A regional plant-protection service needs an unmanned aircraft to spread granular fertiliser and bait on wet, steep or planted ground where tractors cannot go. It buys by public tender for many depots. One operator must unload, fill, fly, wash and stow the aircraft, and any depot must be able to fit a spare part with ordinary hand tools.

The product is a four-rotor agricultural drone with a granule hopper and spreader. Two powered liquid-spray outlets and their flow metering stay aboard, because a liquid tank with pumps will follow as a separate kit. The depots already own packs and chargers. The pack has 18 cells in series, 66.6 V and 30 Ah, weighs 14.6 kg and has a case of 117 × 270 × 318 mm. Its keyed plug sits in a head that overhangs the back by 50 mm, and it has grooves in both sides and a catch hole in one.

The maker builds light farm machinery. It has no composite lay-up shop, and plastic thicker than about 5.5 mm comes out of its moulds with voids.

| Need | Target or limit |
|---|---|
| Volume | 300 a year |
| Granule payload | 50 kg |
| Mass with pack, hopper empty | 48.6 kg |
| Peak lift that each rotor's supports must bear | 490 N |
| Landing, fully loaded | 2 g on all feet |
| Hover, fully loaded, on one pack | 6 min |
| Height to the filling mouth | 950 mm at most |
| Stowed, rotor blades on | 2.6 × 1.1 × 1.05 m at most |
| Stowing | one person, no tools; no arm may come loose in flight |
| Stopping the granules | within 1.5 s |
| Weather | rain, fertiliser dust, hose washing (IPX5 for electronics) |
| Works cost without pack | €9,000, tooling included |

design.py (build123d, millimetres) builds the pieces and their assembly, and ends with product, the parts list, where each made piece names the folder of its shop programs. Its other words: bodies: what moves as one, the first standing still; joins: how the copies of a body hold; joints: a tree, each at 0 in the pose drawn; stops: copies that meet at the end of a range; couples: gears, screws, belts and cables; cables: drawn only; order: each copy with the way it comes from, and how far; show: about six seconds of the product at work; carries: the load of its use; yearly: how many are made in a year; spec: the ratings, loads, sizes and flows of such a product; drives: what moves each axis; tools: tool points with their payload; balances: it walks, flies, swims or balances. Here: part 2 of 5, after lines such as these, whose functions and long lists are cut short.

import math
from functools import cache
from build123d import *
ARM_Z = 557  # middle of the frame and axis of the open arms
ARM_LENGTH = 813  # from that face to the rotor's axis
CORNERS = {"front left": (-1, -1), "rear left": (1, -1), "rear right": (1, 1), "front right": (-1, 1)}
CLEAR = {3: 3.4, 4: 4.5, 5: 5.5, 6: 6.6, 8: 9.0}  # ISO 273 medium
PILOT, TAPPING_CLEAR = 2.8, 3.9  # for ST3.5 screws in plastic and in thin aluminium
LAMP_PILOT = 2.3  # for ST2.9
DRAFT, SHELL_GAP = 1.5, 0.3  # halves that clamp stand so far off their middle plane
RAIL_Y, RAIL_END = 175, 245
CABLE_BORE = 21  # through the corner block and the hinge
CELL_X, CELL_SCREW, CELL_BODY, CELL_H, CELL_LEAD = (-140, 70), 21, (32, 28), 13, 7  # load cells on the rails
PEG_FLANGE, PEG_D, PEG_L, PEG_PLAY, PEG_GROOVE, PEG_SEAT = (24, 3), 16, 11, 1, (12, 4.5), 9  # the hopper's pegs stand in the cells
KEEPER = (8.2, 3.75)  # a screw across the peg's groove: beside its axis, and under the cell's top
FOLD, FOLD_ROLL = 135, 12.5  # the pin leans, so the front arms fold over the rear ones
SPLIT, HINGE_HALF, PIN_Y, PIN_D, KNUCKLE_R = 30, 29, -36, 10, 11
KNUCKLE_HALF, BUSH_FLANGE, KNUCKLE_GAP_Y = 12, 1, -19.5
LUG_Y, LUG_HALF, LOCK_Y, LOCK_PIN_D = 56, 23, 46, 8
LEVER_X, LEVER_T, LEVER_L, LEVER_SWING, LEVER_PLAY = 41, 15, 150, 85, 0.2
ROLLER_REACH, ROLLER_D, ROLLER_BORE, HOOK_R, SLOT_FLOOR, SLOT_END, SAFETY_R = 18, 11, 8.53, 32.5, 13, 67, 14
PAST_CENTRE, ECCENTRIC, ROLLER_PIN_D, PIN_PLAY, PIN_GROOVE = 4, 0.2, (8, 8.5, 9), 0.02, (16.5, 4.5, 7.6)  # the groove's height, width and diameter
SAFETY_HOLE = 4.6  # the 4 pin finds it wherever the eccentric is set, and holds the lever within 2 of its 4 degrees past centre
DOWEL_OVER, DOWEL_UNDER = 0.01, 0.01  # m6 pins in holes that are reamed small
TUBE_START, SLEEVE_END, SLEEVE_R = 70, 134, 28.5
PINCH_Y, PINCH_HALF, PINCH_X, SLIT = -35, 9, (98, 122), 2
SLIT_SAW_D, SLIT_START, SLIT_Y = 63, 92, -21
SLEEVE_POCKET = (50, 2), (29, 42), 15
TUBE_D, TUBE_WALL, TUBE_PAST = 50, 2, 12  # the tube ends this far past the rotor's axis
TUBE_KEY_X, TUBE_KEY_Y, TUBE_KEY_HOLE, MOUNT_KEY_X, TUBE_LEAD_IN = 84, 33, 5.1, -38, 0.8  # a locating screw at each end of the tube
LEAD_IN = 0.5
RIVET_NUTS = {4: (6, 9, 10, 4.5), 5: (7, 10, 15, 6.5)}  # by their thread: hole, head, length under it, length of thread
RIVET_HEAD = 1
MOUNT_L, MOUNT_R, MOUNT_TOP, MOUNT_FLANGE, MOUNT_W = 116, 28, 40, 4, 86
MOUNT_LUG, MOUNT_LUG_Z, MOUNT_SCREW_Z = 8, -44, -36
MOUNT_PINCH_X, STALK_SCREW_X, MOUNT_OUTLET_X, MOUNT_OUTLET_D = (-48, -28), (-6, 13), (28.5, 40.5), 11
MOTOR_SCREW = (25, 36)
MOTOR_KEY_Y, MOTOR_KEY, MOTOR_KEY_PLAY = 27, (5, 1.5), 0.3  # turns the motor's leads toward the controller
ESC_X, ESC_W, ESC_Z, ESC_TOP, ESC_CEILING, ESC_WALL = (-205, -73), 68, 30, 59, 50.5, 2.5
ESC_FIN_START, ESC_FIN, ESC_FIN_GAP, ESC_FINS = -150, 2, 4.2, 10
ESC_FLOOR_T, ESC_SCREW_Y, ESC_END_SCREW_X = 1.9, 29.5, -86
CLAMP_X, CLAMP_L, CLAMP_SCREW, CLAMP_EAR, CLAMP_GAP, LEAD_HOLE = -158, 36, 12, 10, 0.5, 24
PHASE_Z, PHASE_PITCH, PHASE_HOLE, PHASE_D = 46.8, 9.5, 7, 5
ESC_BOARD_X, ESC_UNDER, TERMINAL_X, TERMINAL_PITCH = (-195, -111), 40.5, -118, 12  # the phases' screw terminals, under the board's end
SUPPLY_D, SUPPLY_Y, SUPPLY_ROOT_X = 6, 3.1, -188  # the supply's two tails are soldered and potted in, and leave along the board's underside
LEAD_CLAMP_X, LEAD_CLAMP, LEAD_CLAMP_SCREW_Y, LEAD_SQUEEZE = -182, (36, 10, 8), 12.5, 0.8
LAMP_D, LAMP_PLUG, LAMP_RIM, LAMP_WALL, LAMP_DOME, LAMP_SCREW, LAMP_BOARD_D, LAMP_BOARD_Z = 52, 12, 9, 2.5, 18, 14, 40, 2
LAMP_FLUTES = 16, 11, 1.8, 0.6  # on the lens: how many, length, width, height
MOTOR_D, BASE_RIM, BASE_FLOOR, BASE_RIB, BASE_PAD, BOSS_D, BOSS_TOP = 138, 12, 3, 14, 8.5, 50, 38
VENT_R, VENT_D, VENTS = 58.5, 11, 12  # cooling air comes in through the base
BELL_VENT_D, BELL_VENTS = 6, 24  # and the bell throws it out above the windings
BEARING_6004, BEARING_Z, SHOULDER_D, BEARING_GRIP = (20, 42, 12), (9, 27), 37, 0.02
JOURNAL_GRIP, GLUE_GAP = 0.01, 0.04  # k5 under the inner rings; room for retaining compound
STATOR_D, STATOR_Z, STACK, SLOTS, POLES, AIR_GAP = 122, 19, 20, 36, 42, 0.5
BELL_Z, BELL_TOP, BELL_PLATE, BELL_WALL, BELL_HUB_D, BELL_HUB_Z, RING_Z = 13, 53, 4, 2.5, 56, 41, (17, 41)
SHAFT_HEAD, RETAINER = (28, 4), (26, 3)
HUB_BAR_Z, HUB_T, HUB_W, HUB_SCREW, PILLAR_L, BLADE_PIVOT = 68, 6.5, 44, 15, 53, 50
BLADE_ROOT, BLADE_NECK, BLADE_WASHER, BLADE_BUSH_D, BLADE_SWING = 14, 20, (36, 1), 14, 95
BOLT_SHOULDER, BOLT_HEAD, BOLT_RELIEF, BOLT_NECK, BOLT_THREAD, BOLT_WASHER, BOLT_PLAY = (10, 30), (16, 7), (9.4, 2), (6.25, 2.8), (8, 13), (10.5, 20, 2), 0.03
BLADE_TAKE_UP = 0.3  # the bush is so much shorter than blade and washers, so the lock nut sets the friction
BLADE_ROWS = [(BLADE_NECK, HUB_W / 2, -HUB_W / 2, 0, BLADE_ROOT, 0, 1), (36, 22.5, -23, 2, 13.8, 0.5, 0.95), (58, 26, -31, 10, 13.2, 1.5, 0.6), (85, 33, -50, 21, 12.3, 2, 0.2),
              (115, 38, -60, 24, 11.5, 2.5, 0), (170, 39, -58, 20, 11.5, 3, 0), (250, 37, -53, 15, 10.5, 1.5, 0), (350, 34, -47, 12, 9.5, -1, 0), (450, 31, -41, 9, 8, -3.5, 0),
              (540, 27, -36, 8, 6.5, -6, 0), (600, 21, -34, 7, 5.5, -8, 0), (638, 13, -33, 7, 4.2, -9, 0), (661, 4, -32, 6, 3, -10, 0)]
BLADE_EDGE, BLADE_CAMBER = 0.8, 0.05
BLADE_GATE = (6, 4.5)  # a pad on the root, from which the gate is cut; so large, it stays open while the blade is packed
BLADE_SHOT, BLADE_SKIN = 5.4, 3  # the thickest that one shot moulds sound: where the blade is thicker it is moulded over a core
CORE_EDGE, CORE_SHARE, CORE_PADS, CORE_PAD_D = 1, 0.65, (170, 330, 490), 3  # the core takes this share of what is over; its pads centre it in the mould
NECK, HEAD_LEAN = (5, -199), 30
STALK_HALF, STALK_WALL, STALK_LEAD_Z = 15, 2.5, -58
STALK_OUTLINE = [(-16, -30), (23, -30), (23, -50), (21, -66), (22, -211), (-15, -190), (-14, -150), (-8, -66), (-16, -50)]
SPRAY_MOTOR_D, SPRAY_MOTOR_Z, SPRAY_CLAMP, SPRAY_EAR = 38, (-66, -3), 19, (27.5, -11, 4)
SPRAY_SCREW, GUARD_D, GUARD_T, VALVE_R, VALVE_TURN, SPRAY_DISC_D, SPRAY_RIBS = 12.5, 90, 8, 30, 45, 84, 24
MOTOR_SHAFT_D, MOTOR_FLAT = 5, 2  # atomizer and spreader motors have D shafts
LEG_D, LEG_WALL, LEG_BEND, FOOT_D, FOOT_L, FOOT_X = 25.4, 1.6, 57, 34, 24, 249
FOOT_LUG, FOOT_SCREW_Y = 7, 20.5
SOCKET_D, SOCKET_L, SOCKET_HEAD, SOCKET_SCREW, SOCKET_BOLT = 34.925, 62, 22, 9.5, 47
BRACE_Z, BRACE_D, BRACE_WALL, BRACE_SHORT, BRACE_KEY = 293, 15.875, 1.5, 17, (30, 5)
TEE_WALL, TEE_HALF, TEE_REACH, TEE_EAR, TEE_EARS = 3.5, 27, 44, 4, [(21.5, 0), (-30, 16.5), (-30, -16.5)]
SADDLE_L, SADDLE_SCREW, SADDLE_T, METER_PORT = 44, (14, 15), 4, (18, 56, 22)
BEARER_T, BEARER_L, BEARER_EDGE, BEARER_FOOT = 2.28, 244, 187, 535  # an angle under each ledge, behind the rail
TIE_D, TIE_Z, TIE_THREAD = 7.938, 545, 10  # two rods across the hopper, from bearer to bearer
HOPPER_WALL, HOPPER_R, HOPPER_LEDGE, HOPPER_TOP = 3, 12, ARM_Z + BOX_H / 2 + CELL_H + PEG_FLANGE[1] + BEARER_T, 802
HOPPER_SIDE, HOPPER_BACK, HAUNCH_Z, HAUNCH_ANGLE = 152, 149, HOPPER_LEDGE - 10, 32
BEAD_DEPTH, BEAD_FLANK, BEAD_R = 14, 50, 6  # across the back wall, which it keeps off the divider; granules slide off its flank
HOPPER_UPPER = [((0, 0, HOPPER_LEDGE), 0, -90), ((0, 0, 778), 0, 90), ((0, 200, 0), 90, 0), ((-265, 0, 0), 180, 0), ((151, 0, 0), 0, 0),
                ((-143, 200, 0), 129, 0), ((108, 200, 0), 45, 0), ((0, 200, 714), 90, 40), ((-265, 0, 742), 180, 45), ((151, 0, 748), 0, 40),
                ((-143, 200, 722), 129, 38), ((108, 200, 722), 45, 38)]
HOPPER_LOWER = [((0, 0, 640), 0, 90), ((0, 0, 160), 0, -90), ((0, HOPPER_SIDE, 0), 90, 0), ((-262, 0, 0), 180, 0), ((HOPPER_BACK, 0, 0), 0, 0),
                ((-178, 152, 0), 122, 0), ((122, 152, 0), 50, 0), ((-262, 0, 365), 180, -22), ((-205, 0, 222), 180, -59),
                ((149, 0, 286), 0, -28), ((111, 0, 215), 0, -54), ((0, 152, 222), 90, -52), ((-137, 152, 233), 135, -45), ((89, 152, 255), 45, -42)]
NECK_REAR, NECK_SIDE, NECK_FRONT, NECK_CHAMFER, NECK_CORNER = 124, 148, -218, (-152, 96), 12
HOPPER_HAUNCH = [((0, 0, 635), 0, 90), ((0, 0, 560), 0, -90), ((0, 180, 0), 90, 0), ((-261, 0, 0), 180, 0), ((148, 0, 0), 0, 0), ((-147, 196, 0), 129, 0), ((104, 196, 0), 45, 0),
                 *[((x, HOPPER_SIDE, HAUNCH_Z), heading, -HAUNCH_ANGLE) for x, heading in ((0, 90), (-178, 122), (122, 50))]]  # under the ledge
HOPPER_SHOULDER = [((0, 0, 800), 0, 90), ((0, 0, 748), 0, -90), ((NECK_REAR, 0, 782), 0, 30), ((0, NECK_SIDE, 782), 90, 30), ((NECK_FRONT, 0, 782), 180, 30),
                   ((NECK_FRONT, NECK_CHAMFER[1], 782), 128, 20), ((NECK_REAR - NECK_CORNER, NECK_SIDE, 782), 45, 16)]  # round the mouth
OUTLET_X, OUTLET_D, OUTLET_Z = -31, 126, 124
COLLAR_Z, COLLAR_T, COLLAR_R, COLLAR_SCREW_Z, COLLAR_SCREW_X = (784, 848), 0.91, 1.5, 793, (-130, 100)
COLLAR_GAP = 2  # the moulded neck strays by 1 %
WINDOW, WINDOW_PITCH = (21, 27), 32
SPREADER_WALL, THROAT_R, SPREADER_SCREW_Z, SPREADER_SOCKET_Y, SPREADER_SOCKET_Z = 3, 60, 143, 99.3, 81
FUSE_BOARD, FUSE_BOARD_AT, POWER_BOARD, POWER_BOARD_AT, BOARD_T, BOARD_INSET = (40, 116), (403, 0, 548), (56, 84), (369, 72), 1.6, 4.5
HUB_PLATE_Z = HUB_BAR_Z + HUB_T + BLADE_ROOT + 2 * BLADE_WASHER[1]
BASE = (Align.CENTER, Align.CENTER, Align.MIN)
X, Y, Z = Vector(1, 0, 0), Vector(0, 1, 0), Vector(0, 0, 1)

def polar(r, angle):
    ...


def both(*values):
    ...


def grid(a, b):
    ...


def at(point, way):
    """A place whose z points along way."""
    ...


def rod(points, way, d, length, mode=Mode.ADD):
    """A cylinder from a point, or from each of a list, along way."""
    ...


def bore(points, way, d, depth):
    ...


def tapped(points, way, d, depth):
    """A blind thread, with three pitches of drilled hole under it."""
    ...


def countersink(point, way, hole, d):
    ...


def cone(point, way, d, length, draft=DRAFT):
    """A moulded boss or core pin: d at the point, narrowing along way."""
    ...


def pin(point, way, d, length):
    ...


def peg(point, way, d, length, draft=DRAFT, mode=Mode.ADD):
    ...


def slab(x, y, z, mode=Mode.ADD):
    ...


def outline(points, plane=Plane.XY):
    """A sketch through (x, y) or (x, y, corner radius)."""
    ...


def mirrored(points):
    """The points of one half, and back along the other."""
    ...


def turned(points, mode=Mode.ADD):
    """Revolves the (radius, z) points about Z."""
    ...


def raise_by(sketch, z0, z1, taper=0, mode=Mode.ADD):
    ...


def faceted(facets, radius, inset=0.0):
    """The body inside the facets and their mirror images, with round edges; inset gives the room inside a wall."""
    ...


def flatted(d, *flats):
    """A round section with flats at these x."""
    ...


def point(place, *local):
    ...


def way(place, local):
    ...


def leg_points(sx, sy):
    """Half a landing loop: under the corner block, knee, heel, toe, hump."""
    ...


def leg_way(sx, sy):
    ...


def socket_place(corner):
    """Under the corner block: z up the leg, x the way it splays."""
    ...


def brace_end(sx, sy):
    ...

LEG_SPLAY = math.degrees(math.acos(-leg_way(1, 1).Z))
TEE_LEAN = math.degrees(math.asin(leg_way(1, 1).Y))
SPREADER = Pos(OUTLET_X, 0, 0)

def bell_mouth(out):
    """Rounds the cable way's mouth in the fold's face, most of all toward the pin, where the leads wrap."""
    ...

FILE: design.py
def make_hinge_sleeve():
    slot = LEVER_T / 2 + LEVER_PLAY
    lug_y = PINCH_Y - 7
    with BuildPart() as sleeve:
        with BuildSketch(Plane.XY.offset(-HINGE_HALF)) as body:
            Polygon((SPLIT, -HINGE_HALF), (TUBE_START, -HINGE_HALF), (TUBE_START, HINGE_HALF), (SPLIT, HINGE_HALF), align=None)
            with Locations((SPLIT, PIN_Y)):
                Circle(KNUCKLE_R + 0.6, mode=Mode.SUBTRACT)
            fillet(body.vertices().sort_by_distance((SPLIT, PIN_Y + KNUCKLE_R))[0], 5.5)
        extrude(amount=2 * HINGE_HALF)
        with BuildSketch(Plane.XY.offset(-KNUCKLE_HALF)) as knuckle:
            Polygon((SPLIT, 0), (SPLIT, PIN_Y), (SPLIT + 1.4, PIN_Y - KNUCKLE_R + 0.1), (TUBE_START, lug_y), (TUBE_START, 0), align=None)
            with Locations((SPLIT, PIN_Y)):
                Circle(KNUCKLE_R)
            fillet(knuckle.vertices().sort_by_distance((SPLIT, PIN_Y + KNUCKLE_R))[0], 5)
        extrude(amount=2 * KNUCKLE_HALF)
        raise_by(outline([(SPLIT, 0), (TUBE_START, 0), (TUBE_START, HINGE_HALF + 6), (LEVER_X + 16, LUG_Y, 8), (SPLIT, LUG_Y)]), -LUG_HALF, LUG_HALF)
        with BuildSketch(Plane.YZ.offset(TUBE_START)) as collar:
            Circle(SLEEVE_R)
            with Locations((lug_y / 2, 0)):
                Rectangle(-lug_y, 2 * PINCH_HALF)
            fillet(collar.vertices().filter_by(lambda v: lug_y + 1 < v.X < -20), 7.5)
            Polygon(polar(SLEEVE_R, -38), (TUBE_KEY_Y, -5), (TUBE_KEY_Y, 5), polar(SLEEVE_R, 38), (0, 0), align=None)  # for the locating screw, under the lever
        extrude(amount=SLEEVE_END - TUBE_START)
        with BuildSketch(Plane.XZ.offset(-SLOT_FLOOR)):
            with Locations((SLOT_END / 2, 0)):
                RectangleRounded(SLOT_END, 2 * slot, 5)
        extrude(amount=-LUG_Y, mode=Mode.SUBTRACT)
        slab((SPLIT, TUBE_START), (TUBE_KEY_Y, LUG_Y), (-slot, slot), Mode.SUBTRACT)
        for side in (-1, 1):
            with BuildSketch(Plane.XY.offset(side * HINGE_HALF)):
                with Locations(SLEEVE_POCKET[0]):
                    RectangleRounded(*SLEEVE_POCKET[1], 5.5)
            extrude(amount=-side * SLEEVE_POCKET[2], mode=Mode.SUBTRACT)
        bore((TUBE_START, 0, 0), X, TUBE_D + 0.1, SLEEVE_END)
        bore((SPLIT, 0, 0), X, CABLE_BORE, TUBE_START)
        countersink((SLEEVE_END, 0, 0), -X, TUBE_D + 0.1, TUBE_D + 0.1 + 2 * LEAD_IN)
        bore((TUBE_KEY_X, 0, 0), Y, 5, TUBE_KEY_Y)
        add(bell_mouth(-X), mode=Mode.SUBTRACT)
        with BuildSketch(Plane.XY.offset(-SLIT / 2)):  # the slitting saw's path
            with Locations((SLIT_START + SLEEVE_END / 2, SLIT_Y - SLIT_SAW_D / 2)):
                SlotCenterToCenter(SLEEVE_END, SLIT_SAW_D)
        extrude(amount=SLIT, mode=Mode.SUBTRACT)
        bore([(x, PINCH_Y, 0) for x in PINCH_X], Z, CLEAR[5], HINGE_HALF)
        bore([(x, PINCH_Y, PINCH_HALF) for x in PINCH_X], Z, 9, HINGE_HALF)
        bore([(x, PINCH_Y, 0) for x in PINCH_X], -Z, 5, HINGE_HALF)
        bore((SPLIT, PIN_Y, KNUCKLE_HALF), -Z, PIN_D + 2, 2 * KNUCKLE_HALF)
        for z in both(KNUCKLE_HALF):
            countersink((SPLIT, PIN_Y, z), -Z * z, PIN_D + 2, PIN_D + 2 + 2 * LEAD_IN)
        bore((LEVER_X, LOCK_Y, LUG_HALF), -Z, LOCK_PIN_D - DOWEL_UNDER, 2 * LUG_HALF)
        bore((LEVER_X + SAFETY_R, LOCK_Y, 0), Z, 8, LUG_HALF)  # M8 x 1 for the safety catch
    return sleeve.part


def make_lock_lever():
    """Its hook draws the sleeve against the base as it rides on to the roller; it stops past centre, so the pull keeps it shut.
    The safety catch rides on its side and drops in only when it is home; until then the catch's knob stands proud."""
    seat, roller, heel = ROLLER_D / 2 + 0.03, Vector(-ROLLER_REACH, 0), polar(HOOK_R, 228)
    face = roller + polar(seat, 180 - PAST_CENTRE)
    lip = face + polar(3.5, 90 - PAST_CENTRE)
    with BuildPart() as lever:
        with BuildSketch(Plane.XY.offset(-LEVER_T / 2)) as plan:
            with BuildLine():
                Polyline(face, lip, lip + (-2.2, 3), polar(HOOK_R, 167))
                RadiusArc(polar(HOOK_R, 167), heel, -HOOK_R)
                Polyline(heel, (24, -7), (LEVER_L - 22, -7), (LEVER_L - 8, -2), (LEVER_L, -2), (LEVER_L, 2), (LEVER_L - 9, 2), (LEVER_L - 23, -2), (80, -1), (0, 9))
                RadiusArc((0, 9), polar(9, 136), -9)
                Line(polar(9, 136), roller + X * seat)
                ThreePointArc(roller + X * seat, roller - Y * seat, face)
            make_face()
            for corner in ((24, -7), (LEVER_L - 8, -2), (LEVER_L - 23, -2), (80, -1), (LEVER_L - 22, -7)):
                fillet(plan.vertices().sort_by_distance(corner)[0], 12)
        extrude(amount=LEVER_T)
        bore((0, 0, LEVER_T / 2), -Z, LOCK_PIN_D + 0.03, LEVER_T)
        bore((SAFETY_R, 0, LEVER_T / 2), -Z, SAFETY_HOLE, LEVER_T)
    return lever.part


def make_lock_roller():
    with BuildPart() as roller:
        Cylinder(ROLLER_D / 2, LEVER_T)
        chamfer(roller.edges().filter_by(GeomType.CIRCLE), 0.3)
        Cylinder(ROLLER_BORE / 2, LEVER_T, mode=Mode.SUBTRACT)
    return roller.part


def make_roller_pin():
    """Its middle is eccentric: it is turned by its slot until the lever shuts with 50 N, and locked by the set screw in its groove"""
    (low, middle, high), (z, width, core), slot = ROLLER_PIN_D, PIN_GROOVE, LEVER_T / 2 + LEVER_PLAY
    with BuildPart() as part:
        rod((0, 0, -LUG_HALF), Z, low - PIN_PLAY, LUG_HALF - slot + 0.1)
        rod((0, ECCENTRIC, 0.1 - slot), Z, middle, 2 * slot - 0.1)
        rod((0, 0, slot), Z, high - PIN_PLAY, LUG_HALF - slot)
        turned([(core / 2, z - width / 2), (high, z - width / 2), (high, z + width / 2), (core / 2, z + width / 2)], Mode.SUBTRACT)
        slab(both(0.8), both(high), (LUG_HALF - 1.2, LUG_HALF), Mode.SUBTRACT)
    return part.part


def make_arm_tube():
    """The sleeve leans with the fold pin, so each corner has its own of the four holes at the root."""
    with BuildPart() as tube:
        rod((TUBE_START, 0, 0), X, TUBE_D, ARM_LENGTH + TUBE_PAST - TUBE_START)
        chamfer(tube.edges().filter_by(GeomType.CIRCLE), TUBE_LEAD_IN)
        bore((0, 0, 0), X, TUBE_D - 2 * TUBE_WALL, 2 * ARM_LENGTH)
        bore((ARM_LENGTH + CLAMP_X, 0, 0), Z, LEAD_HOLE, TUBE_D)  # leads to the controller
        bore((ARM_LENGTH + MOUNT_KEY_X, 0, 0), Z, TUBE_KEY_HOLE, TUBE_D)
        for roll in both(FOLD_ROLL, 180 - FOLD_ROLL):
            bore((TUBE_KEY_X, 0, 0), way(Rot(roll, 0, 0), Y), TUBE_KEY_HOLE, TUBE_D)
    return tube.part


# Arm end


def mount_section():
    """The extruded section of the motor mount, in y and z."""
    under = MOUNT_TOP - MOUNT_FLANGE
    with BuildSketch() as section:
        Circle(MOUNT_R)
        with Locations((0, MOUNT_TOP - MOUNT_FLANGE / 2)):
            RectangleRounded(MOUNT_W, MOUNT_FLANGE, 1.5)
        with Locations((MOTOR_KEY_Y, MOUNT_TOP)):
            RectangleRounded(MOTOR_KEY[0] - MOTOR_KEY_PLAY, 2 * (MOTOR_KEY[1] - MOTOR_KEY_PLAY), 0.5)
        for side in (-1, 1):
            Polygon(*[(side * y, z) for y, z in ((MOUNT_R - 3.2, 0), (MOUNT_R, 0), (MOUNT_R, under), (MOUNT_R - 3.2, under))][::side], align=None)
        with Locations((0, MOUNT_LUG_Z / 2)):
            RectangleRounded(2 * MOUNT_LUG, -MOUNT_LUG_Z, 2)
        Circle((TUBE_D + 0.1) / 2, mode=Mode.SUBTRACT)
        fillet(section.vertices().filter_by(lambda v: 5 < v.Y < under + 0.1 and abs(v.X) < 30), 1.5)
    return section.sketch


def make_motor_mount():
    with BuildPart() as mount:
        extrude(Plane.YZ.offset(-MOUNT_L / 2) * mount_section(), amount=MOUNT_L)
        bore([(x, y, MOUNT_TOP) for x, y in grid(*MOTOR_SCREW)], -Z, CLEAR[5], MOUNT_FLANGE)
        countersink((-MOUNT_L / 2, 0, 0), X, TUBE_D + 0.1, TUBE_D + 0.1 + 2 * LEAD_IN)
        bore((MOUNT_KEY_X, 0, 0), Z, 5, MOUNT_TOP)  # the motor covers this screw and keeps it in
        bore([(x, 0, MOUNT_SCREW_Z) for x in MOUNT_PINCH_X], Y, CLEAR[5], MOUNT_LUG)
        bore([(x, 0, MOUNT_SCREW_Z) for x in MOUNT_PINCH_X], -Y, 5, MOUNT_LUG)
        bore([(x, MOUNT_LUG, MOUNT_SCREW_Z) for x in STALK_SCREW_X], -Y, CLEAR[4], 2 * MOUNT_LUG)
        bore([(x, 0, MOUNT_LUG_Z) for x in MOUNT_OUTLET_X], Z, MOUNT_OUTLET_D, -MOUNT_LUG_Z)  # hose and leads
        slab((-MOUNT_L, MOUNT_L), both(SLIT / 2), (MOUNT_LUG_Z, 0), Mode.SUBTRACT)
        for side in (-1, 1):
            bore(((MOUNT_L - LAMP_PLUG) / 2, side * MOUNT_R, 0), -Y * side, CLEAR[3], 6)
    return mount.part


def make_motor_base():
    r, (_, seat, width) = MOTOR_D / 2, BEARING_6004
    low, high = BEARING_Z[0] + width, BEARING_Z[1] - 1
    fixed, floating = (seat - BEARING_GRIP) / 2, (seat + BEARING_GRIP) / 2  # the upper bearing slides on its wave washer
    with BuildPart() as base:
        turned([(fixed + 0.5, 0), (r - 1, 0), (r, 1), (r, BASE_RIM), (r - 3, BASE_RIM), (r - 3, BASE_FLOOR), (BOSS_D / 2 + 3, BASE_FLOOR), (BOSS_D / 2 + 3, STATOR_Z - 3),
                (BOSS_D / 2, STATOR_Z - 3), (BOSS_D / 2, BOSS_TOP - 0.5), (BOSS_D / 2 - 0.5, BOSS_TOP), (floating + 0.5, BOSS_TOP), (floating, BOSS_TOP - 0.5), (floating, high),
                (SHOULDER_D / 2, high), (SHOULDER_D / 2, low), (fixed, low), (fixed, 0.5)])
        with BuildSketch(Plane.XY.offset(BASE_FLOOR)) as ribs:  # from the boss to each screw
            Circle(BOSS_D / 2 + 5)
            for side in (-1, 1):
                SlotCenterToCenter(2 * math.hypot(*MOTOR_SCREW), BASE_RIB, rotation=side * math.degrees(math.atan2(*MOTOR_SCREW[::-1])))
            fillet(ribs.vertices().filter_by(lambda v: math.hypot(v.X, v.Y) < BOSS_D / 2 + 6 and abs(v.Y) > 1), 7.5)
            Circle(BOSS_D / 2, mode=Mode.SUBTRACT)
        extrude(amount=BASE_PAD - BASE_FLOOR)
        bore([(x, y, 0) for x, y in grid(*MOTOR_SCREW)], Z, 5, BASE_PAD)
        slab(both(r), (MOTOR_KEY_Y - MOTOR_KEY[0] / 2, MOTOR_KEY_Y + MOTOR_KEY[0] / 2), (0, MOTOR_KEY[1]), Mode.SUBTRACT)
        bore([polar(VENT_R, 360 * k / VENTS) for k in range(VENTS)], Z, VENT_D, BASE_FLOOR)
        bore([(-r, y, PHASE_Z - MOUNT_TOP) for y in (-PHASE_PITCH, 0, PHASE_PITCH)], X, PHASE_HOLE, 6)
    return base.part


def make_rotor_bell():
    r, shaft, under = MOTOR_D / 2, BEARING_6004[0] / 2, BELL_TOP - BELL_PLATE
    foot = BEARING_Z[1] + BEARING_6004[2]
    with BuildPart() as bell:
        turned([(shaft, foot), (shaft + 3, foot), (shaft + 3, BELL_HUB_Z), (BELL_HUB_D / 2, BELL_HUB_Z), (BELL_HUB_D / 2, under), (r - BELL_WALL - 1.5, under),
                (r - BELL_WALL - 1.5, RING_Z[1]), (r - BELL_WALL, RING_Z[1]), (r - BELL_WALL, BELL_Z + 0.5), (r - BELL_WALL + 0.5, BELL_Z), (r, BELL_Z),
                (r, BELL_TOP - 2), (r - 2, BELL_TOP), (shaft + 0.5, BELL_TOP), (shaft, BELL_TOP - 0.5)])
        bore([(x, y, BELL_HUB_Z) for x, y in grid(HUB_SCREW, HUB_SCREW)], Z, 5, BELL_TOP)
        for angle in (360 * (k + 0.5) / BELL_VENTS for k in range(BELL_VENTS)):
            bore(polar(r, angle) + Z * ((RING_Z[1] + under) / 2), polar(-1, angle), BELL_VENT_D, 6)
    return bell.part


def make_rotor_shaft():
    """Its head carries the lift and centres the hub"""
    r, head, end, seat = BEARING_6004[0] / 2, SHAFT_HEAD[0] / 2, BEARING_Z[0], BEARING_Z[1] + BEARING_6004[2] + 0.5
    top = BELL_TOP + SHAFT_HEAD[1]
    with BuildPart() as shaft:
        turned([(0, end), (r - 0.5, end), (r + JOURNAL_GRIP / 2, end + 0.5), (r + JOURNAL_GRIP / 2, seat), (r + 0.02, seat + 0.5), (r + 0.02, BELL_TOP), (head - 0.02, BELL_TOP), (head - 0.02, top - 0.5), (head - 0.52, top), (0, top)])
        tapped((0, 0, end), Z, 8, 16)
    return shaft.part


def make_bearing_spacer():
    """Between the motor's inner rings: it takes the press's force, and the retainer's"""
    return ring(BEARING_6004[0] + 0.5, RETAINER[0], BEARING_Z[1] - BEARING_Z[0] - BEARING_6004[2])


def make_shaft_retainer():
    with BuildPart() as retainer:
        Cylinder(RETAINER[0] / 2, RETAINER[1], align=BASE)
        bore((0, 0, 0), Z, 8.5, RETAINER[1])
    return retainer.part


def hub_bar(z):
    """The outline that hub and hub plate share, with its holes."""
    with BuildSketch(Plane.XY.offset(z)) as bar:
        SlotCenterToCenter(2 * BLADE_PIVOT, HUB_W)
        with Locations(*[(x, 0) for x in both(BLADE_PIVOT)]):
            Circle((BOLT_SHOULDER[0] + BOLT_PLAY) / 2, mode=Mode.SUBTRACT)
    return bar.sketch


def make_rotor_hub():
    with BuildPart() as hub:
        with BuildSketch(Plane.XY.offset(BELL_TOP)):
            RectangleRounded(PILLAR_L, HUB_W, 6)  # the blades' stop
        extrude(amount=HUB_PLATE_Z - BELL_TOP)
        extrude(hub_bar(HUB_BAR_Z), amount=HUB_T)
        bore((0, 0, BELL_TOP), Z, SHAFT_HEAD[0], SHAFT_HEAD[1] + 1)
        bore((0, 0, BELL_TOP), Z, 22, HUB_PLATE_Z)
        bore([(x, y, BELL_TOP) for x, y in grid(HUB_SCREW, HUB_SCREW)], Z, CLEAR[5], HUB_PLATE_Z)
    return hub.part


def make_hub_plate():
    with BuildPart() as plate:
        extrude(hub_bar(0), amount=HUB_T)
        bore([(x, y, 0) for x, y in grid(HUB_SCREW, HUB_SCREW)], Z, CLEAR[5], HUB_T)
        bore((0, 0, 0), Z, 22, HUB_T)
    return plate.part


def make_blade_bush():
    return ring(BOLT_SHOULDER[0] + 0.1, BLADE_BUSH_D, BLADE_ROOT + 2 * BLADE_WASHER[1] - BLADE_TAKE_UP)


def blade_rows(count=28):
    """BLADE_ROWS at even steps, on curves that never overshoot them. The first two steps lie in the root, so the neck leaves it without a kink."""
    rows = BLADE_ROWS
    rates = [[(v - u) / (b[0] - a[0]) for u, v in zip(a, b)] for a, b in zip(rows, rows[1:])]
    slopes = [rates[0], *([2 * p * q / (p + q) if p * q > 0 else 0 for p, q in zip(a, b)] for a, b in zip(rates, rates[1:])), rates[-1]]
    step = (rows[-1][0] - rows[0][0]) / (count - 1)
    yield from ([rows[0][0] - i * step, *rows[0][1:]] for i in (2, 1))
    for x in (rows[0][0] + i * step for i in range(count)):
        k = min(sum(row[0] <= x for row in rows), len(rows) - 1) - 1
        h = rows[k + 1][0] - rows[k][0]
        t = (x - rows[k][0]) / h
        yield [(1 + 2 * t) * (1 - t) ** 2 * a + t * (1 - t) ** 2 * h * p + t * t * (3 - 2 * t) * b + t * t * (t - 1) * h * q
               for a, b, p, q in zip(rows[k], rows[k + 1], slopes[k], slopes[k + 1])]


def blade_point(row, hand, u):
    """Middle line and half thickness of a section at the share u of its chord. The aerofoil is thickest at a fifth, which keeps its mass near the lift, and thin behind."""
    x, lead, trail, angle, thick, lift, full = row
    y = lead + (trail - lead) * u
    camber = BLADE_CAMBER * (lead - trail) * min(1, angle / 6) * 4 * u * (1 - u) * (1 - full)
    foil = BLADE_EDGE / 2 + (thick - BLADE_EDGE) / 2 * (u / 0.2) ** 0.6 * ((1 - u) / 0.8) ** 2.4
    return Vector(x, hand * y, lift + y * math.tan(math.radians(angle)) + camber), foil + (thick / 2 - foil) * full ** (1 + u * u)


def blade_lines(hand):
    """The blade's sections, each from the leading edge back."""
    return [[blade_point(row, hand, 0.25 * k / 8 + 0.75 * (k / 8) ** 2) for k in range(9)] for row in blade_rows()]


def core_lines(hand):
    """The core's sections: it lies behind a nose of skin, where the blade is too thick for one shot. In the neck it fills out to the root's core."""
    lines, root_share = [], (BLADE_SHOT - CORE_EDGE) / (BLADE_ROOT - BLADE_SHOT)
    for *shape, full in blade_rows():
        thick, skin = [k / 1000 for k in range(1000) if 2 * blade_point([*shape, 0], hand, k / 1000)[1] > BLADE_SHOT], BLADE_SKIN / (shape[1] - shape[2])
        if thick:
            front, back, part = max(thick[0], skin), thick[-1] + (1 - skin - thick[-1]) * full * (2 - full), CORE_SHARE + (root_share - CORE_SHARE) * full
            points = [blade_point([*shape, full], hand, front + (back - front) * k / 4) for k in range(5)]
            lines.append([(p, CORE_EDGE / 2 + part * max(0, half - BLADE_SHOT / 2)) for p, half in points])
    return lines


def blade_face(line, side):
    """The curve of a section's upper face (1), lower face (-1) or middle (0). Both edges have draft from the middle."""
    points, inward = [p + Z * (side * half) for p, half in line], Y * math.copysign(math.tan(math.radians(DRAFT)) * abs(side), line[-1][0].Y - line[0][0].Y)
    return Edge.make_spline([points[0] + inward * line[0][1], *points[1:-1], points[-1] - inward * line[-1][1]], parameters=list(range(len(line))))


def blade_section(line):
    top, bottom, front, back = blade_face(line, 1), blade_face(line, -1), line[0][0], line[-1][0]
    return Face(Wire([top, Edge.make_line(top @ 1, back), Edge.make_line(back, bottom @ 1), bottom, Edge.make_line(bottom @ 0, front), Edge.make_line(front, top @ 0)]))


def blade_root(inset, thick):
    """It ends in the neck's first section."""
    r = HUB_W / 2 - inset
    with BuildPart(mode=Mode.PRIVATE) as root:
        with BuildSketch():
            with Locations((BLADE_NECK, 0)):
                SlotCenterToCenter(2 * BLADE_NECK, 2 * r)
        extrude(amount=thick / 2, both=True, taper=DRAFT)
        split(bisect_by=Plane.YZ.offset(BLADE_NECK), keep=Keep.BOTTOM)
        slab((-r - 0.3, 2 - r), both(BLADE_GATE[0] / 2), both(BLADE_GATE[1] / 2))
        Cylinder(BLADE_BUSH_D / 2 + 0.1, thick, mode=Mode.SUBTRACT)
    return root.part


@cache
def whole_blade(hand):
    """Skin and core, along +x from the pivot; hand 1 turns anticlockwise, seen from above. 56 x 20 inch. Its flutter is estimated at about 3000 rpm and has still to be proved, so the speed controllers cap it at 2300 rpm."""
    sections, root = [blade_section(line) for line in blade_lines(hand)], blade_root(0, BLADE_ROOT)
    with BuildPart(mode=Mode.PRIVATE) as part:
        loft(sections)
        split(bisect_by=Plane.YZ.offset(BLADE_NECK))
        add(root)
    return part.part


@cache
def bare_core(hand):
    sections, root = [blade_section(line) for line in core_lines(hand)], blade_root(BLADE_SKIN, BLADE_SHOT)
    with BuildPart(mode=Mode.PRIVATE) as part:
        loft(sections)
        split(bisect_by=Plane.YZ.offset(BLADE_NECK))
        add(root)
    return part.part


def core_pads(hand):
    """Upright through the blade at its thickest."""
    rows = [min(blade_rows(), key=lambda row: abs(row[0] - x)) for x in CORE_PADS]
    return [pin(blade_point(row, hand, 0.2)[0] - Z * BLADE_ROOT, Z, CORE_PAD_D, 2 * BLADE_ROOT) for row in rows]

def blade_core(hand):
    core, pads = bare_core(hand), [pad & whole_blade(hand) for pad in core_pads(hand)]
    with BuildPart() as part:
        add(core)
        add(pads)
    return part.part


def blade(hand):
    whole, core, pads = whole_blade(hand), bare_core(hand), core_pads(hand)
    with BuildPart() as part:
        add(whole)
        add(core, mode=Mode.SUBTRACT)
        add(pads, mode=Mode.SUBTRACT)
    return part.part


def make_clockwise_core():
    return blade_core(-1)


def make_anticlockwise_core():
    return blade_core(1)


def make_clockwise_blade():
    return blade(-1)


def make_anticlockwise_blade():
    return blade(1)


ESC_SCREWS = [(CLAMP_X + x, y) for x, y in grid(CLAMP_SCREW, ESC_SCREW_Y)]
ESC_END_SCREWS = [(ESC_END_SCREW_X, y) for y in both(ESC_SCREW_Y)]
TERMINALS = [Vector(TERMINAL_X, k * TERMINAL_PITCH, ESC_UNDER) for k in (-1, 0, 1)]


def controller_plan():
    (x0, x1), y = ESC_X, ESC_W / 2
    return outline([(x0, -y, 16), (x1, -y, 5), (x1, y, 5), (x0, y, 16)])


def make_controller_case():
    """The speed controller's heat sink; the board is potted into it."""
    (x0, x1), y, post = ESC_X, ESC_W / 2 - ESC_WALL, ESC_SCREW_Y - 4.5
    a, b, c = CLAMP_X - CLAMP_SCREW - 10, CLAMP_X + CLAMP_SCREW + 10, ESC_END_SCREW_X - 10
    side = [(x0 + ESC_WALL, y, 14), (a - 6, y, 5), (a + 4, post, 5), (b - 4, post, 5), (b + 6, y, 5), (c - 6, y, 5), (c + 4, post, 5), (x1 - ESC_WALL, post, 5)]
    fin_root = ESC_CEILING + ESC_WALL
    with BuildPart() as case:
        raise_by(controller_plan(), ESC_Z, ESC_TOP)
        raise_by(outline(mirrored(side)), ESC_Z, ESC_CEILING, mode=Mode.SUBTRACT)
        with BuildSketch(Plane.XY.offset(ESC_CEILING)):  # room for the capacitors
            with Locations(((x0 + ESC_FIN_START) / 2, 0)):
                RectangleRounded(ESC_FIN_START - x0 - 10, 2 * post - 4, 12)
        extrude(amount=ESC_TOP - fin_root, mode=Mode.SUBTRACT)
        with BuildSketch(Plane.XY.offset(fin_root)):
            with Locations((ESC_FIN_START + 50, 0)):
                with GridLocations(0, ESC_FIN + ESC_FIN_GAP, 1, ESC_FINS):
                    SlotOverall(100, ESC_FIN_GAP)
        extrude(amount=ESC_TOP - fin_root, mode=Mode.SUBTRACT)
        tapped([(x, s, ESC_Z) for x, s in ESC_SCREWS + ESC_END_SCREWS], Z, 4, 12)
        bore([(x1, s, PHASE_Z) for s in (-PHASE_PITCH, 0, PHASE_PITCH)], -X, PHASE_HOLE, ESC_WALL)
    return case.part


def make_controller_floor():
    with BuildPart() as floor:
        extrude(controller_plan(), amount=ESC_FLOOR_T, dir=Z)
        bore([(x, y, 0) for x, y in ESC_SCREWS + ESC_END_SCREWS], Z, CLEAR[4], ESC_FLOOR_T)
        bore((CLAMP_X, 0, 0), Z, LEAD_HOLE, ESC_FLOOR_T)
        bore([(LEAD_CLAMP_X, y, 0) for y in both(LEAD_CLAMP_SCREW_Y)], Z, CLEAR[3], ESC_FLOOR_T)
    return floor.part


def make_lead_clamp():
    """Stands on the controller's floor, with y up. As the floor is screwed home it squeezes both tails, and takes the harness's pull off their joints"""
    (length, high, t), seat = LEAD_CLAMP, ESC_UNDER - ESC_Z - SUPPLY_D + LEAD_SQUEEZE
    with BuildPart() as clamp:
        with BuildSketch():
            Rectangle(length, high, align=(Align.CENTER, Align.MIN))
            with Locations((0, seat + high / 2)):
                RectangleRounded(2 * SUPPLY_Y + SUPPLY_D + 0.6, high, SUPPLY_D / 2, mode=Mode.SUBTRACT)
        extrude(amount=t)
        bore([(x, 0, t / 2) for x in both(LEAD_CLAMP_SCREW_Y)], Y, LAMP_PILOT, high)
    return clamp.part


PHASE_GAP = -MOTOR_D / 2 - ESC_X[1]


def make_phase_grommet():
    """Fills the gap between controller and motor along z, seals the holes in both, and leads the winding's three flexible ends through them."""
    places = [(0, y, -ESC_WALL) for y in (-PHASE_PITCH, 0, PHASE_PITCH)]
    with BuildPart() as part:
        with BuildSketch():
            SlotCenterToCenter(2 * PHASE_PITCH, PHASE_HOLE + 3, rotation=90)
        extrude(amount=PHASE_GAP)
        rod(places, Z, PHASE_HOLE + 0.08, ESC_WALL + PHASE_GAP + 3.5)
        bore(places, Z, PHASE_D - 0.2, ESC_WALL + PHASE_GAP + 3.5)
    return part.part


def clamp_section(upper):
    """Half a tube clamp, in y and z: the upper one has a flat back for the controller."""
    y, back = ESC_W / 2, ESC_Z - ESC_FLOOR_T
    with BuildSketch() as section:
        with Locations((0, (CLAMP_GAP + (back if upper else CLAMP_EAR)) / 2)):
            RectangleRounded(2 * y, (back if upper else CLAMP_EAR) - CLAMP_GAP, 1.5)
        if not upper:
            Circle(MOUNT_R)
            with Locations((0, CLAMP_GAP - MOUNT_R)):
                Rectangle(2 * y, 2 * MOUNT_R, mode=Mode.SUBTRACT)
        Circle(TUBE_D / 2, mode=Mode.SUBTRACT)
    return section.sketch


def make_controller_saddle():
    with BuildPart() as saddle:
        extrude(Plane.YZ.offset(-CLAMP_L / 2) * clamp_section(True), amount=CLAMP_L)
        bore([(x, y, 0) for x, y in grid(CLAMP_SCREW, ESC_SCREW_Y)], Z, CLEAR[4], ESC_Z)
        bore((0, 0, 0), Z, LEAD_HOLE, ESC_Z)
    return saddle.part


def make_controller_strap():
    with BuildPart() as strap:
        extrude(Plane.YZ.offset(-CLAMP_L / 2) * clamp_section(False), amount=CLAMP_L)
        bore([(x, y, 0) for x, y in grid(CLAMP_SCREW, ESC_SCREW_Y)], Z, CLEAR[4], ESC_Z)
        bore([(x, y, CLAMP_EAR) for x, y in grid(CLAMP_SCREW, ESC_SCREW_Y)], Z, 7.5, ESC_Z)
    return strap.part


def moulded_lamp_housing():
    """Plugs the mount's outer end; z points outward from that end."""
    r, plug, w = LAMP_D / 2, TUBE_D / 2 - 0.25, LAMP_WALL
    with BuildPart() as housing:
        turned([(3, -w), (plug - w - 1, -w), (plug - w - 0.8, -LAMP_PLUG), (plug - 0.2, -LAMP_PLUG), (plug, 0), (r, 0), (r - 0.2, LAMP_RIM), (r - 3, LAMP_RIM),
                (r - 3.06, LAMP_RIM - 4), (r - 4, LAMP_RIM - 4), (r - 4.1, 0), (3, 0)])
        for x in both(LAMP_SCREW):
            peg((x, 0, 0), Z, 7, LAMP_BOARD_Z)
            peg((x, 0, -w), -Z, 7, LAMP_PLUG - w)
            add(cone((x, 0, LAMP_BOARD_Z), -Z, PILOT + 0.1, LAMP_BOARD_Z + LAMP_PLUG - 2, 0.55), mode=Mode.SUBTRACT)
        for side in (-1, 1):  # ribs for the side screws
            raise_by(outline([(x, side * y) for x, y in ((-3, 17), (3, 17), (3, plug - 2), (-3, plug - 2))]), -w, 0.5 - LAMP_PLUG, 1)
    return housing.part


def make_lamp_housing():
    with BuildPart() as housing:
        add(moulded_lamp_housing())
        bore((0, -LAMP_D / 2, -LAMP_PLUG / 2), Y, LAMP_PILOT, LAMP_D)
    return housing.part


def make_lamp_lens():
    r, w, (count, length, width, high) = LAMP_D / 2 - 3.03, 2, LAMP_FLUTES
    with BuildPart() as lens:
        with BuildSketch(Plane.XY.offset(LAMP_DOME - 4)):
            with PolarLocations(r / 2 + 1, count):
                SlotOverall(length, width)
        extrude(amount=5, taper=3)
        turned([(0, LAMP_DOME - 1), (r + 0.7, LAMP_DOME - 5), (r + 0.7, LAMP_DOME - 4 + high), (0, LAMP_DOME + high)], Mode.INTERSECT)
        turned([(r - w, -4), (r - 0.06, -4), (r, 0), (r + 1, 0), (r + 0.7, LAMP_DOME - 4, 7), (0, LAMP_DOME), (0, LAMP_DOME - w), (r - w - 0.3, LAMP_DOME - 5.7, 5)])
    return lens.part


def make_lamp_board():
    with BuildPart() as board:
        Cylinder(LAMP_BOARD_D / 2, BOARD_T, align=BASE)
        bore([(x, 0, 0) for x in both(LAMP_SCREW)], Z, 3.7, BOARD_T)
    return board.part


# Atomizer

STALK_HEAD = Pos(*NECK) * Rot(0, 0, -HEAD_LEAN)  # in the shell's plane: y up the motor's axis
STALK_KEY = point(STALK_HEAD, 0, SPRAY_EAR[1])  # a screw into each side of the motor
STALK_EARS = [point(STALK_HEAD, x, SPRAY_EAR[1]) for x in both(SPRAY_EAR[0])]


def stalk_plan(inset):
    with BuildSketch() as plan:
        add(outline(STALK_OUTLINE))
        fillet(plan.vertices().filter_by(lambda v: -160 < v.Y < -40), 20)
        if inset:
            offset(amount=-inset)
            with Locations(STALK_HEAD * Pos(0, -20)):
                Rectangle(80, 40, mode=Mode.SUBTRACT)
    return plan.sketch


def stalk_body(inset):
    with BuildPart(mode=Mode.PRIVATE) as body:
        extrude(stalk_plan(inset), amount=STALK_HALF - inset, dir=Z, taper=2)
        fillet(body.faces().sort_by(Axis.Z)[-1].edges(), 5 - inset)
    return body.part


def stalk_openings():
    """The motor's seat, its lead's way to it, the room for the mount's lugs, and the lead's way in."""
    r, top, up = SPRAY_MOTOR_D / 2, SPRAY_MOTOR_Z[1], way(STALK_HEAD, Y)
    seat = outline([(0, top - 30), (r, top - 30), (r, top), (0, top + 0.6)]).face().moved(STALK_HEAD)
    lugs = outline([(-40, MOUNT_LUG_Z - 1), (40, MOUNT_LUG_Z - 1), (40, 0), (-40, 0)]).face()
    return [Solid.revolve(seat, 360, Axis(STALK_HEAD.position, up)), pin(point(STALK_HEAD, 0, top), up, 8, 6), Solid.extrude_taper(lugs, Z * MOUNT_LUG, 2), pin((12, STALK_LEAD_Z, 0), X, 7, 20)]


def stalk_shell():
    """Half the stalk, open toward -z; its lower end holds the motor."""
    r, top = SPRAY_MOTOR_D / 2 + 3, SPRAY_MOTOR_Z[1]
    outside, room, openings = stalk_body(0), stalk_body(STALK_WALL), stalk_openings()
    with BuildPart() as shell:
        add(outside)
        cup = outline([(0, top - SPRAY_CLAMP + 0.8), (r, top - SPRAY_CLAMP), (r, top + 2), (0, top + 3.5)]).moved(STALK_HEAD)
        revolve(cup, Axis(STALK_HEAD.position, way(STALK_HEAD, Y)))
        with BuildSketch(Plane(STALK_HEAD * Pos(0, SPRAY_EAR[1]))):
            SlotCenterToCenter(2 * SPRAY_EAR[0], 12)
        extrude(amount=SPRAY_EAR[2], taper=DRAFT)
        peg(STALK_KEY + Z * (r - 2), Z, 9, 2.5)
        add(room, mode=Mode.SUBTRACT)
        for x in STALK_SCREW_X:
            peg((x, MOUNT_SCREW_Z, STALK_HALF - 1), -Z, 9.5, STALK_HALF - 1 - MOUNT_LUG)
        for opening in openings:
            add(opening, mode=Mode.SUBTRACT)
        bore(STALK_EARS + [(x, MOUNT_SCREW_Z) for x in STALK_SCREW_X], Z, CLEAR[4], STALK_HALF)
        bore(STALK_KEY, Z, CLEAR[3], r + 1)
        split(bisect_by=Plane.XY)
    return shell.part


def make_left_stalk_shell():
    return stalk_shell()


def make_right_stalk_shell():
    with BuildPart() as shell:
        add(mirror(stalk_shell(), Plane.XY, mode=Mode.PRIVATE))
    return shell.part


def make_atomizer_guard():
    """Screwed to the motor's face at z = 0; the valve's port leads through it on to the disc."""
    r = GUARD_D / 2
    with BuildPart() as guard:
        turned([(4.5, 0), (r - 4, 0), (r, -4), (r, -GUARD_T), (4.5, -GUARD_T)])
        bore([(0, y, 0) for y in both(SPRAY_SCREW)], -Z, CLEAR[3], GUARD_T)
        bore([(0, y, -GUARD_T) for y in both(SPRAY_SCREW)], Z, 6.5, 3.2)
        bore((VALVE_R, 0, 0), -Z, 8, GUARD_T)
    return guard.part


def make_atomizer_disc():
    r = SPRAY_DISC_D / 2
    with BuildPart() as disc:
        turned([(0, 0), (r, 0), (r - 0.1, 2), (6, 2), (5.8, 4), (0, 4)])
        raise_by(flatted(MOTOR_SHAFT_D + 0.2, MOTOR_FLAT + 0.1), 0, 4, mode=Mode.SUBTRACT)
        with BuildSketch(Plane.XY.offset(2)):
            with PolarLocations(r - 4.5, SPRAY_RIBS):
                SlotOverall(8, 1.4)  # ribs that break up the film
        extrude(amount=1.6)
    return disc.part


# Landing gear


def loop_points():
    """The left loop's corners, from its front socket to its rear one."""
    front, rear = leg_points(-1, -1), leg_points(1, -1)
    front[0], rear[0] = front[0] + leg_way(-1, -1) * SOCKET_HEAD, rear[0] + leg_way(1, -1) * SOCKET_HEAD
    return front + rear[::-1]


def socket_bolt(corner):
    """The middle of the bolt through socket and leg, and its direction."""
    place = socket_place(corner)
    return point(place, 0, 0, -SOCKET_BOLT), way(place, Y)


def make_landing_loop():
    points = loop_points()
    runs = [(b - a).normalized() for a, b in zip(points, points[1:])]
    with BuildPart() as loop:
        with BuildLine() as path:
            start = points[0]
            for corner, before, after in zip(points[1:], runs, runs[1:]):
                back = LEG_BEND * math.tan(math.radians(before.get_angle(after) / 2))
                Line(start, corner - before * back)
                start = corner + after * back
                TangentArc(corner - before * back, start, tangent=before)
            Line(start, points[-1])
        with BuildSketch(Plane(points[0], z_dir=runs[0])):
            Circle(LEG_D / 2)
            Circle(LEG_D / 2 - LEG_WALL, mode=Mode.SUBTRACT)
        sweep(path=path.line)
        for corner in ("front left", "rear left"):
            middle, across = socket_bolt(corner)
            bore(middle - across * LEG_D, across, CLEAR[5], 2 * LEG_D)
    return loop.part


def make_leg_socket():
    up = Vector(math.sin(math.radians(LEG_SPLAY)), 0, math.cos(math.radians(LEG_SPLAY)))
    with BuildPart() as socket:
        r = SOCKET_D / 2
        turned([(0, 10), (r, 10), (r, 1 - SOCKET_L), (r - 1, -SOCKET_L), (LEG_D / 2 + 0.6, -SOCKET_L), (LEG_D / 2 + 0.1, 0.5 - SOCKET_L), (LEG_D / 2 + 0.1, -SOCKET_HEAD), (0, -SOCKET_HEAD)])
        split(bisect_by=Plane((0, 0, 0), z_dir=up), keep=Keep.BOTTOM)
        tapped([(0, y, 0) for y in both(SOCKET_SCREW)], -up, 6, 14)
        bore((0, -r, -SOCKET_BOLT), Y, CLEAR[5], SOCKET_D)
    return socket.part


BRACE_HALF = brace_end(1, 1).Y - BRACE_SHORT


def make_leg_brace():
    with BuildPart() as brace:
        rod((-BRACE_HALF, 0, 0), X, BRACE_D, 2 * BRACE_HALF)
        bore((-BRACE_HALF, 0, 0), X, BRACE_D - 2 * BRACE_WALL, 2 * BRACE_HALF)
        bore([(x, 0, -BRACE_D) for x in both(BRACE_HALF + BRACE_SHORT - BRACE_KEY[0])], Z, BRACE_KEY[1], 2 * BRACE_D)
    return brace.part


def tee_half():
    """Half a clamp for leg and brace, above z = 0."""
    up, leg, brace = polar(1, 90 + TEE_LEAN), LEG_D / 2 + TEE_WALL, BRACE_D / 2 + TEE_WALL
    with BuildPart() as tee:
        rod(-up * 40, up, 2 * leg, 80)
        rod((0, 0, 0), -X, 2 * brace, 60)
        flange = outline([(27.5, -7, 5), (27.5, 7, 5), (5, 22), (-TEE_REACH + 7, 22, 6), (-TEE_REACH + 7, -22, 6), (9, -22)])
        extrude(flange, amount=TEE_EAR, dir=Z, taper=DRAFT)
        raise_by(outline([(40, 5 - TEE_HALF), (40, TEE_HALF + 5), (-TEE_REACH, TEE_HALF - 5), (-TEE_REACH, -TEE_HALF - 5)]), 0, 20, 2, Mode.INTERSECT)
        bore(-up * 40, up, LEG_D, 80)
        bore((0, 0, 0), -X, BRACE_D, TEE_REACH)
        peg((-BRACE_KEY[0], 0, BRACE_D / 2 + 0.5), -Z, BRACE_KEY[1] - 0.06, 3, 0.5)  # keys the brace
        bore(TEE_EARS, Z, CLEAR[4], 20)
        split(bisect_by=Plane.XY.offset(SHELL_GAP))
    return tee.part


def make_tee_half_a():
    return tee_half()


def make_tee_half_b():
    with BuildPart() as tee:
        add(mirror(tee_half(), Plane.XY, mode=Mode.PRIVATE))
    return tee.part


def moulded_foot_sleeve():
    """Wraps the skid along z; its lugs point to +y."""
    with BuildPart() as foot:
        with BuildSketch():
            Circle(FOOT_D / 2)
            with Locations((0, 13)):
                RectangleRounded(2 * FOOT_LUG, 26, 2)
                Rectangle(2, 26, mode=Mode.SUBTRACT)
            Circle(LEG_D / 2, mode=Mode.SUBTRACT)
        extrude(amount=FOOT_L / 2, both=True)
    return foot.part


def make_foot_sleeve():
    with BuildPart() as foot:
        add(moulded_foot_sleeve())
        bore((-FOOT_LUG, FOOT_SCREW_Y, 0), X, CLEAR[4], 2 * FOOT_LUG)
    return foot.part


def saddle_section():
    half = SADDLE_SCREW[1] + 6
    with BuildSketch() as section:
        Circle(BRACE_D / 2 + 2.5)
        with Locations((0, CLAMP_GAP - half)):
            Rectangle(2 * half, 2 * half, mode=Mode.SUBTRACT)
        with Locations((0, CLAMP_GAP + SADDLE_T / 2)):
            RectangleRounded(2 * half, SADDLE_T, 1)
        Circle(BRACE_D / 2, mode=Mode.SUBTRACT)
    return section.sketch


def make_brace_saddle():
    """Clamps the radar or the flow meter to a brace."""
    with BuildPart() as saddle:
        extrude(Plane.YZ.offset(-SADDLE_L / 2) * saddle_section(), amount=SADDLE_L)
        bore([(x, y, 0) for x, y in grid(*SADDLE_SCREW)], Z, CLEAR[4], 12)
    return saddle.part


# Hopper


def neck_points(grow=0.0):
    """Half the hopper's mouth, from the middle of its rear to the middle of its front."""
    angle = math.atan2(NECK_SIDE - NECK_CHAMFER[1], NECK_CHAMFER[0] - NECK_FRONT)
    rear, side, front = (grow * math.tan(turn / 2) for turn in (math.pi / 4, angle, math.pi / 2 - angle))
    return [(NECK_REAR + grow, 0), (NECK_REAR + grow, NECK_SIDE - NECK_CORNER + rear), (NECK_REAR - NECK_CORNER + rear, NECK_SIDE + grow),
            (NECK_CHAMFER[0] - side, NECK_SIDE + grow), (NECK_FRONT - grow, NECK_CHAMFER[1] + front), (NECK_FRONT - grow, 0)]


def hopper_body(inset):
    """The hopper's outside, or with inset the room in it; the room runs out through both mouths."""
    corners, past = neck_points(-inset)[1:-1], 1 if inset else 0
    mouth = outline([(x, y, HOPPER_R - inset) for x, y in corners + [(x, -y) for x, y in corners[::-1]]]).face().moved(Pos(0, 0, 740))
    r, rise = OUTLET_D / 2 - inset, 157.5 + 0.41 * inset
    outlet = outline([(0, OUTLET_Z - past), (r, OUTLET_Z - past), (r, rise), (r + 5, rise + 5), (r + 5, 185), (0, 185)], Plane.XZ).face()
    upper, *rest = (faceted(facets, HOPPER_R, inset) for facets in (HOPPER_UPPER, HOPPER_LOWER, HOPPER_HAUNCH, HOPPER_SHOULDER))
    root = Vector(HOPPER_BACK - BEAD_DEPTH - inset / math.sin(math.radians(BEAD_FLANK)), ARM_Z)
    bead = outline([(root.X, root.Y, BEAD_R + inset), *[root + polar(2.2 * BEAD_DEPTH, a) for a in both(BEAD_FLANK)]], Plane.XZ.offset(HOPPER_SIDE)).face()
    body = upper.fuse(*rest, Solid.extrude(mouth, Z * (HOPPER_TOP + past - 740)), Solid.revolve(outlet, 360, Axis.Z).moved(SPREADER))
    return body.cut(Solid.extrude(bead, Y * 2 * HOPPER_SIDE))


COLLAR_NUTS = [at((x, y, COLLAR_SCREW_Z), Y * y) for x in COLLAR_SCREW_X for y in both(NECK_SIDE)]
OUTLET_SCREW_ANGLES = (0, 90, 180, 270)
OUTLET_NUTS = [SPREADER * at(polar(OUTLET_D / 2, a) + Z * SPREADER_SCREW_Z, polar(1, a)) for a in OUTLET_SCREW_ANGLES]
PEG_NUTS = [at((CELL_X[sx > 0], sy * RAIL_Y, HOPPER_LEDGE - BEARER_T), -Z) for sx, sy in CORNERS.values()]
TIE_SCREWS = [at((x, y, TIE_Z), Y * y) for x in CELL_X for y in both(HOPPER_SIDE + BEARER_T)]


def make_hopper():
    """Collar, spreader and pegs are screwed from outside into rivet nuts, the bearers into the ties."""
    sizes = (RIVET_NUTS[4][0], COLLAR_NUTS + OUTLET_NUTS), (RIVET_NUTS[5][0], PEG_NUTS), (CLEAR[4], TIE_SCREWS)
    holes = [pin(point(place, 0, 0, 1), way(place, -Z), d, 3 * HOPPER_WALL) for d, places in sizes for place in places]
    with BuildPart() as hopper:
        add(hopper_body(0).cut(hopper_body(HOPPER_WALL)))
        add(holes, mode=Mode.SUBTRACT)
    return hopper.part


def bearer_corners(t=0.0):
    """The face that lies against the hopper, or t further out, in y and z: up the wall, along the haunch and under the ledge."""
    slope, (low, high) = math.tan(math.radians(HAUNCH_ANGLE)), (t * math.tan(math.radians(bend / 2)) for bend in (HAUNCH_ANGLE, 90 - HAUNCH_ANGLE))
    return [(HOPPER_SIDE + t, BEARER_FOOT), (HOPPER_SIDE + t, HAUNCH_Z - low), (HOPPER_SIDE + (HOPPER_LEDGE - HAUNCH_Z) * slope + high, HOPPER_LEDGE - t), (BEARER_EDGE, HOPPER_LEDGE - t)]


def bent(points, r):
    return [points[0], *[(*p, r) for p in points[1:-1]], points[-1]]


def make_hopper_bearer():
    """Carries the ledge along its whole length on two pegs. Its leg holds the wall off the rail, and the ties keep it from tilting"""
    t, pegs = BEARER_T, both((CELL_X[1] - CELL_X[0]) / 2)
    with BuildPart() as bearer:
        extrude(outline(bent(bearer_corners(), 2.5 * t) + bent(bearer_corners(t), 1.5 * t)[::-1], Plane.YZ), amount=BEARER_L / 2, both=True)
        bore([(x, RAIL_Y, HOPPER_LEDGE) for x in pegs], -Z, RIVET_NUTS[5][0], t)
        bore([(x, HOPPER_SIDE, TIE_Z) for x in pegs], Y, CLEAR[4], t)
    return bearer.part


def make_hopper_tie():
    half = HOPPER_SIDE - HOPPER_WALL
    with BuildPart() as tie:
        rod((0, -half, 0), Y, TIE_D, 2 * half)
        for y in both(half):
            tapped((0, y, 0), -Y * y, 4, TIE_THREAD)
    return tie.part


PEG_GROOVE_Z = [PEG_FLANGE[1] + KEEPER[1] + s for s in both(PEG_GROOVE[1] / 2)]


def make_hopper_peg():
    """Points down from the hopper's bearer along z. Its flange bears on the load cell, and the keeper screw lies in its groove"""
    (flange, t), r, root, (top, bottom) = PEG_FLANGE, PEG_D / 2, PEG_GROOVE[0] / 2, PEG_GROOVE_Z
    with BuildPart() as part:
        turned([(0, 0), (flange / 2, 0), (flange / 2, t), (r, t), (r, top), (root, top), (root, bottom), (r, bottom), (r, t + PEG_L - 2.5), (r - 2.5, t + PEG_L), (0, t + PEG_L)])
        bore((0, 0, 0), Z, CLEAR[5], PEG_SEAT)
        bore((0, 0, PEG_SEAT), Z, 9, PEG_L)
        bore((0, 0, 0), Z, RIVET_NUTS[5][1] + 0.5, RIVET_HEAD)
    return part.part


def collar_windows():
    """For each straight of the collar: its two ends, and how far along it the windows lie."""
    points = [Vector(p) for p in neck_points(COLLAR_GAP)]
    for a, b in zip(points, points[1:]):
        count = int(((b - a).length - 8) / WINDOW_PITCH)
        yield a, b, [(b - a).length / 2 + (k - (count - 1) / 2) * WINDOW_PITCH for k in range(count)]
